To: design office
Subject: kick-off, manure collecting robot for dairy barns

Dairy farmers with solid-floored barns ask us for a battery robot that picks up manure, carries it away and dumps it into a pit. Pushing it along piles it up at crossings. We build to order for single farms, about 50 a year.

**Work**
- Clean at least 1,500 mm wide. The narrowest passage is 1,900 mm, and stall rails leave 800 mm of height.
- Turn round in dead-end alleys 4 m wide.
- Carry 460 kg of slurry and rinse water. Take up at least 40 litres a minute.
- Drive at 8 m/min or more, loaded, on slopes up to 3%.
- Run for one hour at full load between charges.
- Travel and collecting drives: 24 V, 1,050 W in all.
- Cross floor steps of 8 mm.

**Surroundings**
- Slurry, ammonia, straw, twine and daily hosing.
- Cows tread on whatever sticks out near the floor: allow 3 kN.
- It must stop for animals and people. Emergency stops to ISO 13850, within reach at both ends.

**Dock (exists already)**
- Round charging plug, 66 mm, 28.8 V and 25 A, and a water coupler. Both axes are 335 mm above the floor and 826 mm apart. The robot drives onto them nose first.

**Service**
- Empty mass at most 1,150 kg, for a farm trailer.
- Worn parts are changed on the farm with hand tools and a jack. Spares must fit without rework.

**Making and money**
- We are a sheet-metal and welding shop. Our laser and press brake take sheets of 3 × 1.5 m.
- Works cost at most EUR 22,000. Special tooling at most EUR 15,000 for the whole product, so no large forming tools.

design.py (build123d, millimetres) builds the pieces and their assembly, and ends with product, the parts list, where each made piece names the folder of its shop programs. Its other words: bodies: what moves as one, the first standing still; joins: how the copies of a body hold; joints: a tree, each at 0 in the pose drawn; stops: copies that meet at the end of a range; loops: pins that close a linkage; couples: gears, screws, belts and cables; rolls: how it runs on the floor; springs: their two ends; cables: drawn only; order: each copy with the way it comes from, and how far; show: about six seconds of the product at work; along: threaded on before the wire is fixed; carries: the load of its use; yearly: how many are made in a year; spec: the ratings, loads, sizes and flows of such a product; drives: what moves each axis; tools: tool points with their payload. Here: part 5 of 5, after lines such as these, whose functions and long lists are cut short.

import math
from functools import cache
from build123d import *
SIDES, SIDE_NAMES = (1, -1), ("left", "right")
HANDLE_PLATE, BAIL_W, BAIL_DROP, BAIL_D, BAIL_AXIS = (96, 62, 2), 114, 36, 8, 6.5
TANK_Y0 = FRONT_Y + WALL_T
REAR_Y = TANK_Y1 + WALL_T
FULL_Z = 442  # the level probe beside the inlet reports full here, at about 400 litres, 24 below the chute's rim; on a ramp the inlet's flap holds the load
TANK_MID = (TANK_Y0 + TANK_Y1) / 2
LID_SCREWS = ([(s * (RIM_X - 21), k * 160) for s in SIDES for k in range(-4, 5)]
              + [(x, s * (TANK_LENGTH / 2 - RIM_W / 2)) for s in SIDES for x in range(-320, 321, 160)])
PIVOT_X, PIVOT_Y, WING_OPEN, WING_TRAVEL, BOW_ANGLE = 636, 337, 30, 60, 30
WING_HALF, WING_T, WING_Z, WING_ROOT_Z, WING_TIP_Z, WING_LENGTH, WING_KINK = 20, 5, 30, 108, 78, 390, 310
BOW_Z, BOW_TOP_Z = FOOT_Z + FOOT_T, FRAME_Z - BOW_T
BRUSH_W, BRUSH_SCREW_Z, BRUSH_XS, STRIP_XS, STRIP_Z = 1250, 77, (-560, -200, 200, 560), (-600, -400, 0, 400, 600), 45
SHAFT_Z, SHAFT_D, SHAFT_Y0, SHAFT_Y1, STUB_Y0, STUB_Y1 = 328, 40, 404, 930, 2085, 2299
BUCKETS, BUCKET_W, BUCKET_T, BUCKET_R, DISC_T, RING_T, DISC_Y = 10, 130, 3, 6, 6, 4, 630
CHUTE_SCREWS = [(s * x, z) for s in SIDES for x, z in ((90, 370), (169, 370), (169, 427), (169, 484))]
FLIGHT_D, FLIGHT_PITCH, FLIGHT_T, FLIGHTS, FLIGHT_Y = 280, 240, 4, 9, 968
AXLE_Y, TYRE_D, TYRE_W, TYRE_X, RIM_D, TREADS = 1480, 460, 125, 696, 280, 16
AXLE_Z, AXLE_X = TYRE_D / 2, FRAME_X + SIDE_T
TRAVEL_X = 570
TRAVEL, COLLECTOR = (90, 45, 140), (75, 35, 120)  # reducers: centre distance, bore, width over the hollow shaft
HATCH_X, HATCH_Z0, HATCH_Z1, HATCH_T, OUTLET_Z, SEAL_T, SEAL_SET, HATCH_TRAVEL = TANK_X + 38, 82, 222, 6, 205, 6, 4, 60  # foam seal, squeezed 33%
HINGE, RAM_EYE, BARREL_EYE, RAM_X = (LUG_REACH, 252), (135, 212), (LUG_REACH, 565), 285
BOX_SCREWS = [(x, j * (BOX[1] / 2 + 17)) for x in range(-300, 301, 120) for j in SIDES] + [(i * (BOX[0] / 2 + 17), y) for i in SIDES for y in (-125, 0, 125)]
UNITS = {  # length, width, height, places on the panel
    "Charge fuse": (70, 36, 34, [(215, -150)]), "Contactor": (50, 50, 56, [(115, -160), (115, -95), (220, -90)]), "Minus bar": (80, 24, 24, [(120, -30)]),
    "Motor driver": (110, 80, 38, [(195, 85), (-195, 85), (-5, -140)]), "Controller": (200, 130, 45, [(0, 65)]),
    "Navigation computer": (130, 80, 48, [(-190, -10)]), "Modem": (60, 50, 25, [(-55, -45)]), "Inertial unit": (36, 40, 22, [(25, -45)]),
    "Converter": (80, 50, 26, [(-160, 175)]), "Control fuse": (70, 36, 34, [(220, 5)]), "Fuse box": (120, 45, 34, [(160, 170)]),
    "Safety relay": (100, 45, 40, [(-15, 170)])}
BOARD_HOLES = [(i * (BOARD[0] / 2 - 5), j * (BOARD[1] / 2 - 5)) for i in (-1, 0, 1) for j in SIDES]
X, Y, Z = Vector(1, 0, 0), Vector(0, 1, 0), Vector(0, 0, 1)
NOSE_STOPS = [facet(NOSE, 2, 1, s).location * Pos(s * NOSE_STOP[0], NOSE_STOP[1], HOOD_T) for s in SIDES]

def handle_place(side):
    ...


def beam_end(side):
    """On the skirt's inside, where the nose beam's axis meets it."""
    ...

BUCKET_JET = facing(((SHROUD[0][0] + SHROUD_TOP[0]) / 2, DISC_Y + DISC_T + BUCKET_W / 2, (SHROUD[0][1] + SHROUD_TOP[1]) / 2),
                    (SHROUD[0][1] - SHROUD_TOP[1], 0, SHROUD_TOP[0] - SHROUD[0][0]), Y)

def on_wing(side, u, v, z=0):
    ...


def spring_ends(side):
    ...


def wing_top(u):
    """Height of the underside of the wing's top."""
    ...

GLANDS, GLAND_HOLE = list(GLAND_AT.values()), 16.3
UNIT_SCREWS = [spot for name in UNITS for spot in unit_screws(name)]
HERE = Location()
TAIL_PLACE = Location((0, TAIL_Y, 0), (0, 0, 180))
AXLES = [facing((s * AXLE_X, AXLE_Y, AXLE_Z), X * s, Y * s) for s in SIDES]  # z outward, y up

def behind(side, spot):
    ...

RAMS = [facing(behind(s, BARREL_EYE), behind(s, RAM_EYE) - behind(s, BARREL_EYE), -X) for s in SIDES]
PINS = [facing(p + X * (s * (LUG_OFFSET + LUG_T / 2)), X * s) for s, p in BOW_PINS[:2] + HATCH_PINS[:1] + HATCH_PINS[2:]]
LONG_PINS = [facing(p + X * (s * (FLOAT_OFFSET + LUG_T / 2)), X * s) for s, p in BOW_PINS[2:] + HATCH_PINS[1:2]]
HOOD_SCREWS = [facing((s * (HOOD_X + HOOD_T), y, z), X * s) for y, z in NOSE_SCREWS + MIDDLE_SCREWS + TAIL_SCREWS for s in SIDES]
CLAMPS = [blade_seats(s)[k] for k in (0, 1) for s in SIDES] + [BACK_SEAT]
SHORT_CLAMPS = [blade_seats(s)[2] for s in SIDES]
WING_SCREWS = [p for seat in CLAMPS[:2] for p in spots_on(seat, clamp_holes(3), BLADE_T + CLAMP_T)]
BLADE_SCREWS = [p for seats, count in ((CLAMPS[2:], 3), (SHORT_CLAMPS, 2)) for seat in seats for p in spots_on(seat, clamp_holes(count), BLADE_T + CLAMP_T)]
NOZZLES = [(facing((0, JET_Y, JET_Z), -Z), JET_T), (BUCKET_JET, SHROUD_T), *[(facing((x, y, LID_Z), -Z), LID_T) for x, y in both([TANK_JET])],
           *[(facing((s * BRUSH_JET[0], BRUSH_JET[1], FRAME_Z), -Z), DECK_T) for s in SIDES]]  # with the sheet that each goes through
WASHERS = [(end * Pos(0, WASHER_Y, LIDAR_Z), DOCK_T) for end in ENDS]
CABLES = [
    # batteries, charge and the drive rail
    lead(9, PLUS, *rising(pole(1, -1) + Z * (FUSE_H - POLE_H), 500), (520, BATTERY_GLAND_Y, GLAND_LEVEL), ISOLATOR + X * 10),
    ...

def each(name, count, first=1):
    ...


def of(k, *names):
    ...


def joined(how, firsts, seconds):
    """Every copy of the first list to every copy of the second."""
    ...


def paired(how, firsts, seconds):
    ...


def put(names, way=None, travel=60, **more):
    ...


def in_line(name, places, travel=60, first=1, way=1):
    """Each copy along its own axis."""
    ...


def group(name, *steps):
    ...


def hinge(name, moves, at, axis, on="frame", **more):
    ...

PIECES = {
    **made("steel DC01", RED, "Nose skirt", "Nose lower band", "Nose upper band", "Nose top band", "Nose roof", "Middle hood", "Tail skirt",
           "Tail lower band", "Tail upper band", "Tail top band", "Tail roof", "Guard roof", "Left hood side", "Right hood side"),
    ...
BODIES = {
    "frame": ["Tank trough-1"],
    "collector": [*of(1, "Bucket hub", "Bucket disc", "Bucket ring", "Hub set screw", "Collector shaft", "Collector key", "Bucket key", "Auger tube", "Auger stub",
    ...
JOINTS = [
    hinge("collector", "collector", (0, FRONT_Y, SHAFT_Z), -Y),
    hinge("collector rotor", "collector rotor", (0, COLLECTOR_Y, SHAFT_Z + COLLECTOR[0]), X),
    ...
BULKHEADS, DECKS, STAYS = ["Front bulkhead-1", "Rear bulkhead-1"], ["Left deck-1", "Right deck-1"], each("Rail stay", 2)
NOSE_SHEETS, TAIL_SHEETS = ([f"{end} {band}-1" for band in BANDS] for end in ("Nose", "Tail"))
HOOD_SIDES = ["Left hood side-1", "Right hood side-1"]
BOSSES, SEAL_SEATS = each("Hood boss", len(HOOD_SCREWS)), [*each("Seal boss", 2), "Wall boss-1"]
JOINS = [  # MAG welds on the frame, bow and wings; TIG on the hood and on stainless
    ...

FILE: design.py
    *paired("press", each("Shaft seal", 3), SEAL_SEATS), ["Wall bush-1", "Wall boss-1", "press"],
    *paired("press", each("Shaft seal sleeve", 3), ["Collector shaft-1", "Auger stub-1", "Collector shaft-1"]), *paired("glue", each("Seat mat", 4), DECKS * 2),
    *paired("glue", each("Seat pad", 2), each("Side plate", 2)), *paired("press", each("Rod sleeve", 8), each("Tank rod", 4) + each("Battery rod", 4)),
    *paired("weld", each("Tank head", 2) + each("Tank vent", 2), each("Water tank", 2) * 2),  # spin welds
    ["Main fuse-1", "Battery-1", "clamp"], ["Remote control-1", "Tank lid-1", "rests"],
]
LOOPS, COUPLES, DRIVES, SPRINGS = [], [], [], []
STOPS = [{"joint": "inlet flap", "at": 0, "between": ["Inlet flap-1", "Chute-1"]}]
BOW_STEPS, WHEEL_STEPS = [], []
for k, (s, side) in enumerate(zip(SIDES, SIDE_NAMES), 1):
    Side, out = side.capitalize(), X * s
    wing = [f"{Side} wing beam-1", f"{Side} wing back-1"]
    BODIES |= {
        f"{side} wheel": [*of(k, "Axle", "Lock nut", "Reducer key", "Hub key", "Wheel hub", "Wheel rim", "Tyre", "Wheel cover", "Centre washer", "Centre bolt",
                              "Travel worm wheel", "Bearing cone", "Axle seal sleeve"), *of(k + 2, "Bearing cone", "Hub key"), *each("Wheel bolt", 6, 6 * k - 5)],
        f"{side} rotor": of(k, "Motor rotor", "Travel worm"),
        f"{side} wing": [*wing, *of(k, "Wing tip", "Pivot tube", "Wing flag", "Pivot pin", "Pivot set screw", "Magnet", "Spring screw", "Jam nut"),
                         f"{Side} wing blade-1", *of(k, "Blade clamp", "Wing toe", "Toe screw"),
                         *each("Wing screw", 3, 3 * k - 2), *each("Wing screw nut", 3, 3 * k - 2)],
        f"{side} barrel": of(k, "Cylinder barrel"), f"{side} ram": [f"Cylinder rod-{k}", *of(5 + k, "Pin", "Pin clip")], f"{side} bail": of(k, "Handle bail"),
    }
    handle = Plane(handle_place(s) * Pos(0, 0, BAIL_AXIS))
    JOINTS += [
        hinge(f"{side} wheel", f"{side} wheel", AXLES[k - 1].position, X),
        hinge(f"{side} rotor", f"{side} rotor", (s * TRAVEL_X, AXLE_Y + TRAVEL[0], AXLE_Z), Z),
        hinge(f"{side} wing", f"{side} wing", (s * PIVOT_X, PIVOT_Y, BOW_Z), Z * -s, range=[0, WING_TRAVEL]),
        hinge(f"{side} barrel", f"{side} barrel", behind(s, BARREL_EYE), X, range=[-5, 10]),
        {"name": f"{side} ram", "type": "slide", "on": f"{side} barrel", "moves": f"{side} ram", "at": behind(s, RAM_EYE),
         "axis": -Plane(RAMS[k - 1]).z_dir, "range": [0, 100]},
        hinge(f"{side} bail", f"{side} bail", handle.origin, -handle.x_dir, range=[0, 90], slack=True),
    ]
    LOOPS.append({"between": [f"{side} ram", "hatch"], "at": behind(s, RAM_EYE), "axis": X})
    COUPLES.append({"follows": f"{side} rotor", "drive": f"{side} wheel", "ratio": 450, "between": of(k, "Travel worm", "Travel worm wheel"), "unit": True})
    DRIVES.append({"joint": f"{side} wheel", "by": of(k, "Motor stator", "Motor rotor"), "rated": 300, "peak": 600, "speed": 40})  # 1.1 N m x 450 x 0.6
    SPRINGS.append({"copy": f"Wing spring-{k}", "from": [f"{side} wing", spring_ends(s)[0]], "to": ["frame", spring_ends(s)[1]]})
    STOPS += [{"joint": f"{side} wing", "at": at, "between": [f"Wing flag-{k}", f"{Side} bow arm-1"]} for at in (0, WING_TRAVEL)]
    JOINS += [
        *joined("weld", wing, of(k, "Pivot tube", "Wing tip")), [*wing, "weld"], [*of(k, "Wing flag", "Pivot tube"), "weld"],
        *joined("weld", [f"{Side} bow arm-1", f"Bow side-{k}"], [f"Bow foot-{k}"]), *joined("weld", each("Bay web", 2, 2 * k - 1), [f"Side plate-{k}", DECKS[k - 1]]),
        *joined("weld", each("Wheel guard", 2, 2 * k - 1), [f"Side plate-{k}"]),
        [*of(k, "Lower bush", "Bow foot"), "press"], [*of(k, "Upper bush", "Wing post"), "press"],
        [*of(k, "Magnet", "Pivot pin"), "glue"],
        *joined("press", [f"Bearing cup-{k}", f"Bearing cup-{k + 2}", f"Axle seal-{k}"], [f"Axle housing-{k}"]), [*of(k, "Axle seal sleeve", "Axle"), "press"],
    ]
    back = on_wing(s, 0, -1) - on_wing(s, 0, 0)
    ahead = on_wing(s, 1, 0) - on_wing(s, 0, 0)
    BOW_STEPS += [
        group(f"{side} wing", put([f"Pivot tube-{k}"]), put(wing[:1], ahead), put(wing[1:], back), put([f"Wing tip-{k}"], ahead), put([f"Wing flag-{k}"], Z),
              put([f"Jam nut-{k}"], -Z, 20), put([f"Spring screw-{k}"], -Z, 30)),
        *[put([f"{name}-{k}"], path=[Z * -50, out * 100]) for name in ("Wing sensor", "Upper bush")],
        put([f"Sensor screw-{k}"], Y, 15), put([f"Post screw-{k}"], Z, 15),
        put([f"Lower bush-{k}"], Z, 20), put([f"@{side} wing"], out, 150), put([f"Thrust washer-{k}"], out), put([f"Pivot shim-{k}"], out),
        group(f"{side} pivot", put([f"Pivot pin-{k}"]), put([f"Magnet-{k}"], Z)), put([f"@{side} pivot"], -Z, 130), put([f"Pivot set screw-{k}"], -ahead, 15),
        put([f"Jam nut-{k + 2}"], -Z, 15), put([f"Anchor screw-{k}"], -Z, 20), put([f"Wing spring-{k}"], -Z, 30),
        put([f"Wear shoe-{k}"], -Z), put(each("Shoe screw", 2, 2 * k - 1), Z, 130), put([f"Wing toe-{k}"], -Z), put([f"Toe screw-{k}"], -Z),
        *[put([f"{Side} {kind} blade-1"], -Z, 70) for kind in ("bow", "side", "wing")],
    ]
    WHEEL_STEPS += [
        put([f"{Side} reducer-1", *of(k, "Travel worm wheel", "Travel worm")], Z, 520), put(of(k, "Motor stator", "Motor rotor"), Z),
        put(each("Motor screw", 4, 4 * k - 3), Z, 230), put([f"Encoder-{k}"], Z), put(each("Encoder screw", 2, 2 * k - 1), Z),
        group(f"{side} cartridge", put([f"Axle housing-{k}"]), put(of(k, "Bearing cup", "Bearing cone"), out), put(of(k, "Axle seal", "Axle seal sleeve"), out),
              put([f"Axle-{k}"], out, 250), put(of(k + 2, "Bearing cup", "Bearing cone"), -out, 200), put([f"Lock nut-{k}"], -out, 200),
              put(of(k, "Reducer key", "Hub key"), Z), put([f"Hub key-{k + 2}"], -Z)),
        put([f"@{side} cartridge"], out, 200), put(each("Housing screw", 6, 6 * k - 5), out), put([f"Wheel hub-{k}"], out, 100),
        put(of(k, "Wheel rim", "Tyre"), out, 150),
        put(each("Wheel bolt", 6, 6 * k - 5), out), put([f"Wheel cover-{k}"], out), put([f"Centre washer-{k}"], out), put([f"Centre bolt-{k}"], out),
    ]
COUPLES.append({"follows": "collector rotor", "drive": "collector", "ratio": 180, "between": of(1, "Collector worm", "Collector worm wheel"), "unit": True})
DRIVES += [{"joint": "collector", "by": of(3, "Motor stator", "Motor rotor"), "rated": 118, "peak": 236, "speed": 100},  # 1.1 N m x 180 x 0.6
           # both cylinders work the hatch, at 40 bar: 300 N m to open and 490 to shut; the brake is the pack's holding valves
           {"joint": "hatch", "by": of(1, "Cylinder barrel", "Cylinder rod"), "rated": 300, "peak": 490, "speed": 10, "brake": True}]


def pinned(short, long):
    """The pins and long pins of these numbers, each with its clip."""
    pins = [("Pin", k, PINS[k - 1], k) for k in short] + [("Long pin", k, LONG_PINS[k - 1], len(PINS) + k) for k in long]
    return [step for name, k, place, clip in pins for step in (*in_line(name, [place], 55, k), put([f"Pin clip-{clip}"], -Plane(place).x_dir, 25))]


def nozzled(name, k, place, nut_k):
    return [*in_line(name, [place], 35, k), *in_line("Nozzle nut", [place], 35, nut_k, -1)]

def guarded(k, end):
    """A lidar guard, screwed on from inside the hood."""
    way = Plane(end).y_dir
    return [group(f"guard {k}", put([f"Guard stand-{k}"]), put([f"Guard roof-{k}"], Z)), put([f"@guard {k}"], Z),
            put(each("Guard screw", 2, 2 * k - 1), -Z), put(each("Guard nut", 2, 2 * k - 1), path=[Z * 7, way * -130])]


ORDER = [
    put(["Tank trough-1"]), put(BULKHEADS[:1], -Y), put(BULKHEADS[1:], Y), put(["Tank rim-1"], Z, 150),
    *[step for k, s in enumerate(SIDES, 1) for step in (
        put([DECKS[k - 1]], X * s, 320), put(each("Bay web", 2, 2 * k - 1), X * s, 320), put([f"Side plate-{k}"], X * s),
        put(BOSSES[k - 1::2], X * s), put(each("Wheel guard", 2, 2 * k - 1), X * s), put([f"Battery stop-{k}"], Z, 420),
        put([f"Cheek-{k}"], X * s), put([STAYS[k - 1]], Z, 400), put([f"Bow rail-{k}"], X * s))],
    put(["Bearing plate-1"], Z, 520), put(["Nose deck-1"], -Y, 350), put(["Nose beam-1"], -Y), *in_line("Beam cap", map(beam_end, SIDES)),
    put(["Wheel skid-1"], -Z), put([*each("Hatch lug", 6), *each("Tow lug", 2)], Y), put(["Wall boss-1"], -Y), put(["Seal boss-2"], Y),
    put(each("Front grommet", 2), Y, 20), put(each("Rear grommet", 3), Y, 20),
    # collector
    put(["Wall bush-1"], Y), put(["Bush screw-1"], X, 25), put(of(3, "Shaft seal", "Shaft seal sleeve"), Y),
    group("bucket wheel", put(["Bucket disc-1"]), put(["Bucket hub-1"], Y, 100), put(each("Bucket", BUCKETS), Y), put(["Bucket ring-1"], Y),
          put(["Hub set screw-1"], path=[Z * 20, Y * 100])),
    put(["@bucket wheel"], Z, 650), put(["Chute gasket-1"], path=[Y * 60, Z * 250]),
    group("chute", put(["Chute flange-1"]), put(["Chute-1"], Z, 150), put(["Inlet flap-1"], Z, 120), put(["Flap pin-1"], X, 310)),
    put(["@chute"], path=[Y * 220, Z * 250]), put(each("Chute bolt", len(CHUTE_SCREWS)), Y),
    group("auger", put(["Auger tube-1"]), *[put([f"Auger flight-{k}"], X * (-1) ** k, 160) for k in range(1, FLIGHTS + 1)],
          put(["Auger sleeve-1"], -Y), put(["Auger sleeve-2"], Y)), put(["@auger"], Z, 400),
    group("collector shaft", put(["Collector shaft-1"]), put(["Bucket key-1"], Z)), put(["@collector shaft"], -Y, 540),
    put(["Auger stub-1"], Y, 160), put(each("Cross bolt", 4), X, 95), put(each("Cross nut", 4), -X),
    group("carrier", put(["Bearing carrier-1"]), put(["Seal boss-1"], -Y)), put(["@carrier"], -Y, 220),
    *[step for k, way in ((2, Y), (1, -Y)) for step in (
        put(of(k, "Shaft seal", "Shaft seal sleeve"), way, 220), put(of(k, "Flange bearing", "Bearing insert"), way, 220), put(each("Bearing bolt", 4, 4 * k - 3), way))],
    put(each("Carrier washer", 4), -Y), put(each("Carrier bolt", 4), -Y), put(each("Bearing set screw", 2), Z, 15),
    put(["Collector key-1"], Z), put(of(1, "Collector reducer", "Collector worm wheel", "Collector worm"), path=[Y * -130, Z * 400]),
    put(of(3, "Motor stator", "Motor rotor"), X), put(each("Motor screw", 4, 9), X, 230), put(["Motor cap-1"], X), put(each("Encoder screw", 2, 5), X),
    group("torque arm", put(["Torque arm-1"]), put(each("Arm bush", 2), -Z, 20), put(each("Arm bush", 2, 3), Z, 20)),
    put(["@torque arm"], -Y, 30), put(each("Arm bolt", 4), -Y),
    put(each("Arm washer", 2), Z), put(each("Arm foot bolt", 2), Z), put(["End washer-1"], -Y), put(["End bolt-1"], -Y),
    group("shroud", put(["Shroud-1"]), *nozzled("Nozzle", 2, BUCKET_JET, 2)), put(["@shroud"], Z, 250), put(each("Shroud bolt", 2), X),
    put(each("Shroud bolt", 2, 3), -X),
    # hatch
    group("hatch", put(["Hatch plate-1"]), put(each("Hatch arm", 2), Y), put(each("Hatch bush", 4), X), put(["Hatch seal-1"], -Y)),
    put(["Hatch switch-1"], -Y), put(["Switch nut-1"], path=[Y * -60, X * -60, Z * 450]), put(["@hatch"], Y, 100),
    *[put(of(k, "Cylinder barrel", "Cylinder rod"), Y, 120) for k in (1, 2)], *pinned(range(3, 8), [3]), put(["Power pack-1"], Z, 400), put(each("Pack bolt", 4), Z),
    # water, tank lid, docking
    *[step for k in (5, 6) for step in nozzled("Nozzle", k, NOZZLES[k - 1][0], k)], put(each("Seat mat", 4), Z, 420), put(each("Seat pad", 2), Z, 300),
    put(each("Tank rod", 4), Z), put(each("Rod sleeve", 4), Z, 400),
    *[step for k in (1, 2) for step in (group(f"water {k}", put([f"Water tank-{k}"]), put(of(k, "Tank head", "Tank vent"), Z, 380)), put([f"@water {k}"], Z, 450))],
    put(each("Tank bar", 2), Z), put(each("Tank nut", 4), Z),
    put(["Water pump-1", "Valve block-1"], path=[Z * 62, Y * -200]), put(each("Pump screw", 6), Z, 20),
    group("tank lid", put(["Tank lid-1"]), put([*each("Box foot", 4), "Holster-1"], Z), put([*each("Lid rib", 2), *each("Manhole boss", 4)], -Z),
          *[step for k in (3, 4) for step in nozzled("Nozzle", k, NOZZLES[k - 1][0], k)], put(["Level probe-1"], Z, 100), put(["Probe ring-1"], -Z, 100)),
    put(["Tank gasket-1"], Z, 150), put(["@tank lid"], Z, 170), put(each("Lid bolt", len(LID_SCREWS)), Z),
    put(["Manhole gasket-1"], Z), put(["Manhole cover-1"], Z), put(each("Manhole bolt", 4), Z),
    group("charge funnel", put(["Charge funnel-1"]), put(each("Contact sleeve", 2), Y), put(["Charge contact-1"], X), put(["Charge contact-2"], -X),
          put(each("Contact screw", 2), -Y, 110), put(each("Contact washer", 2), Y), put(each("Contact nut", 2), Y), put(each("Rubber mount", 3), Y)),
    group("water funnel", put(["Water funnel-1"]), put(["Water inlet-1"], -Y, 140), put(each("Rubber mount", 3, 4), Y)),
    group("dock", put(["Dock plate-1"]), put(["@charge funnel"], -Y), put(["@water funnel"], -Y), put(each("Mount screw", 6), Y), put(["Lidar-1"], Z),
          put(each("Lidar screw", 2), -Z), *nozzled("Lidar washer", 1, WASHERS[0][0], 7), put(["Jet bracket-1"], -Y), put(each("Jet bracket screw", 2), -Y),
          *nozzled("Nozzle", 1, NOZZLES[0][0], 1), put(each("Funnel rest", 2), -Y), put(each("Rest screw", 4), -Y)),
    put(["@dock"], -Y), put([*each("Dock bolt", 4), *each("Horn bolt", 2)], -Y),
    put(["Rear shelf-1"], Y), put(each("Shelf bolt", 2), Y), put(["Lidar-2"], Z), put(each("Lidar screw", 2, 3), -Z), *nozzled("Lidar washer", 2, WASHERS[1][0], 8),
    # control box
    group("box", put(["Control box-1"]), put(each("Box end", 2), Z, 120), put(["Box rim-1"], Z),
          *in_line("Gland", GLANDS, 20), *in_line("Gland nut", GLANDS, 15, way=-1),
          put(of(1, "Reset button", "Isolator", "Antenna"), Z), put(each("Switch ring", 3), -Z)),
    put(each("Foot seal", 4), Z), put(["@box"], Z),
    group("panel", put(["Panel-1"]), put([copy for name in UNITS for copy in each(name, len(UNITS[name][3]))], Z), put(each("Unit screw", len(UNIT_SCREWS)), Z),
          put(each("Board post", len(BOARD_HOLES)), Z), put(["Interface board-1"], Z), put(each("Board screw", len(BOARD_HOLES)), Z)),
    put(each("Panel spacer", 4), Z, 130), put(["@panel"], Z, 130), put(each("Panel screw", 4), Z, 130), put(["Box gasket-1"], Z),
    put(["Box lid-1"], Z), put(each("Box lid screw", len(BOX_SCREWS)), Z),
    # bow
    group("bow", put(["Bow top-1"]), put(["Bow back-1"], -Z), put(["Left bow arm-1", "Right bow arm-1", *each("Bow side", 2)], -Z, 110), put(each("Bow foot", 2), -Z),
          put([*each("Bow lug", 8), *each("Wing post", 2)], Z), *BOW_STEPS, put(["Throat blade-1"], -Z, 80), *in_line("Blade clamp", [p.location for p in CLAMPS], 25),
          *in_line("Short clamp", [p.location for p in SHORT_CLAMPS], 25), *in_line("Blade screw", BLADE_SCREWS, 35),
          put(each("Wing screw nut", 6), -Z), *in_line("Wing screw", WING_SCREWS, 45),
          put(["Brush holder-1"], Y), put(each("Brush washer", 4), Y), put(each("Brush clamp bolt", 4), Y),
          put(["Brush-1"], Y), put(each("Brush screw", len(STRIP_XS)), Y)),
    put(["@bow"], -Z, 220), *pinned([1, 2], [1, 2]), *WHEEL_STEPS,
    put(each("Battery rod", 4), Z), put(each("Rod sleeve", 4, 5), Z, 320), put(each("Battery", 2), Z, 520), put(each("Battery bar", 2), Z), put(each("Battery nut", 4), Z),
    put(["Main fuse-1"], Z), put(["Remote control-1"], Z),
    # hood
    group("nose", put(NOSE_SHEETS[:1]), *[put([sheet], Z) for sheet in NOSE_SHEETS[1:]], put(["Hood rib-1"], Y), put(each("Nose bar", 2), -Z), *guarded(1, HERE),
          *in_line("Stop button", NOSE_STOPS), *in_line("Stop ring", NOSE_STOPS, way=-1),
          *[step for k, s in enumerate(SIDES, 1) for step in (
              put(of(k, "Handle plate", "Handle bail"), Plane(handle_place(s)).z_dir), put(each("Handle screw", 6, 6 * k - 5), Plane(handle_place(s)).z_dir),
              put(each("Handle nut", 6, 6 * k - 5), -Plane(handle_place(s)).z_dir))]),
    group("tail", put(TAIL_SHEETS[:1]), *[put([sheet], Z) for sheet in TAIL_SHEETS[1:]], put(["Hood rib-4"], -Y), *guarded(2, TAIL_PLACE),
          put(["Stop button-3"], Z), put(["Stop ring-3"], -Z)),
    group("middle", put(["Middle hood-1"]), put(HOOD_SIDES[:1], X), put(HOOD_SIDES[1:], -X), put(["Hood rib-2"], -Y), put(["Hood rib-3"], Y),
          put(each("Middle bar", 2), -Z), put([*each("Roof cap", 2), "Roof grommet-1"], Z, 20)),
    put(["@middle"], Z, 700), put(["@nose"], Z, 600), put(["@tail"], Z, 600), *in_line("Hood screw", HOOD_SCREWS + [beam_end(s) for s in SIDES], 25),
]

product = {
    "name": "Slurry-collecting barn robot",
    "yearly": 50,
    "pieces": PIECES,
    "bodies": BODIES,
    "joins": JOINS,
    "joints": JOINTS,
    "loops": LOOPS,
    "couples": COUPLES,
    "stops": STOPS,
    "springs": SPRINGS,
    "drives": DRIVES,
    "rolls": {"along": [0, -1, 0], "wheels": [["left wheel", "Tyre-1"], ["right wheel", "Tyre-2"]]},
    "tools": [{"on": "Tank trough-1", "at": [0, TANK_MID, SHAFT_Z], "payload_kg": 460}],
    "carries": [{"on": ["Tank trough-1"], "newtons": 4200}],
    "cables": CABLES,
    "order": ORDER,
    "show": [{"move": {"roll": 320, "collector": 200, "inlet flap": 25}, "seconds": 2, "steady": True},
             {"move": {"roll": 560, "collector": 350, "left wing": 45, "right wing": 45}, "seconds": 1.5, "steady": True},
             {"move": {"collector": 500, "inlet flap": 0, "hatch": HATCH_TRAVEL, "left wing": 0, "right wing": 0}, "seconds": 1.5},
             {"move": {"collector": 600, "hatch": 0}, "seconds": 1}],
    "spec": {"size": [1700, 2580, 726], "grams": 1000000, "volts": 24, "watts": 1050,
             "loads": [{"on": "Wing tip-1", "newtons": 2600, "way": [0, 1, 0]},  # both wheels push it against a kerb
                       {"on": "Left wing beam-1", "newtons": 3000, "way": [0, 0, -1], "at": on_wing(1, 300, 0, wing_top(300) + WING_T)}],  # a cow's hoof
             # the tank breathes over its inlet's flap: the shut hatch holds slurry up to there, not gas
             "flows": [{"of": "slurry", "bar": 0.04, "in": [0, TANK_Y0 + 30, FULL_Z], "out": [0, REAR_Y + 40, OUTLET_Z - 50],
                        "open": {"hatch": HATCH_TRAVEL}, "shut": {"hatch": 0}, "bore": 50}]},
}
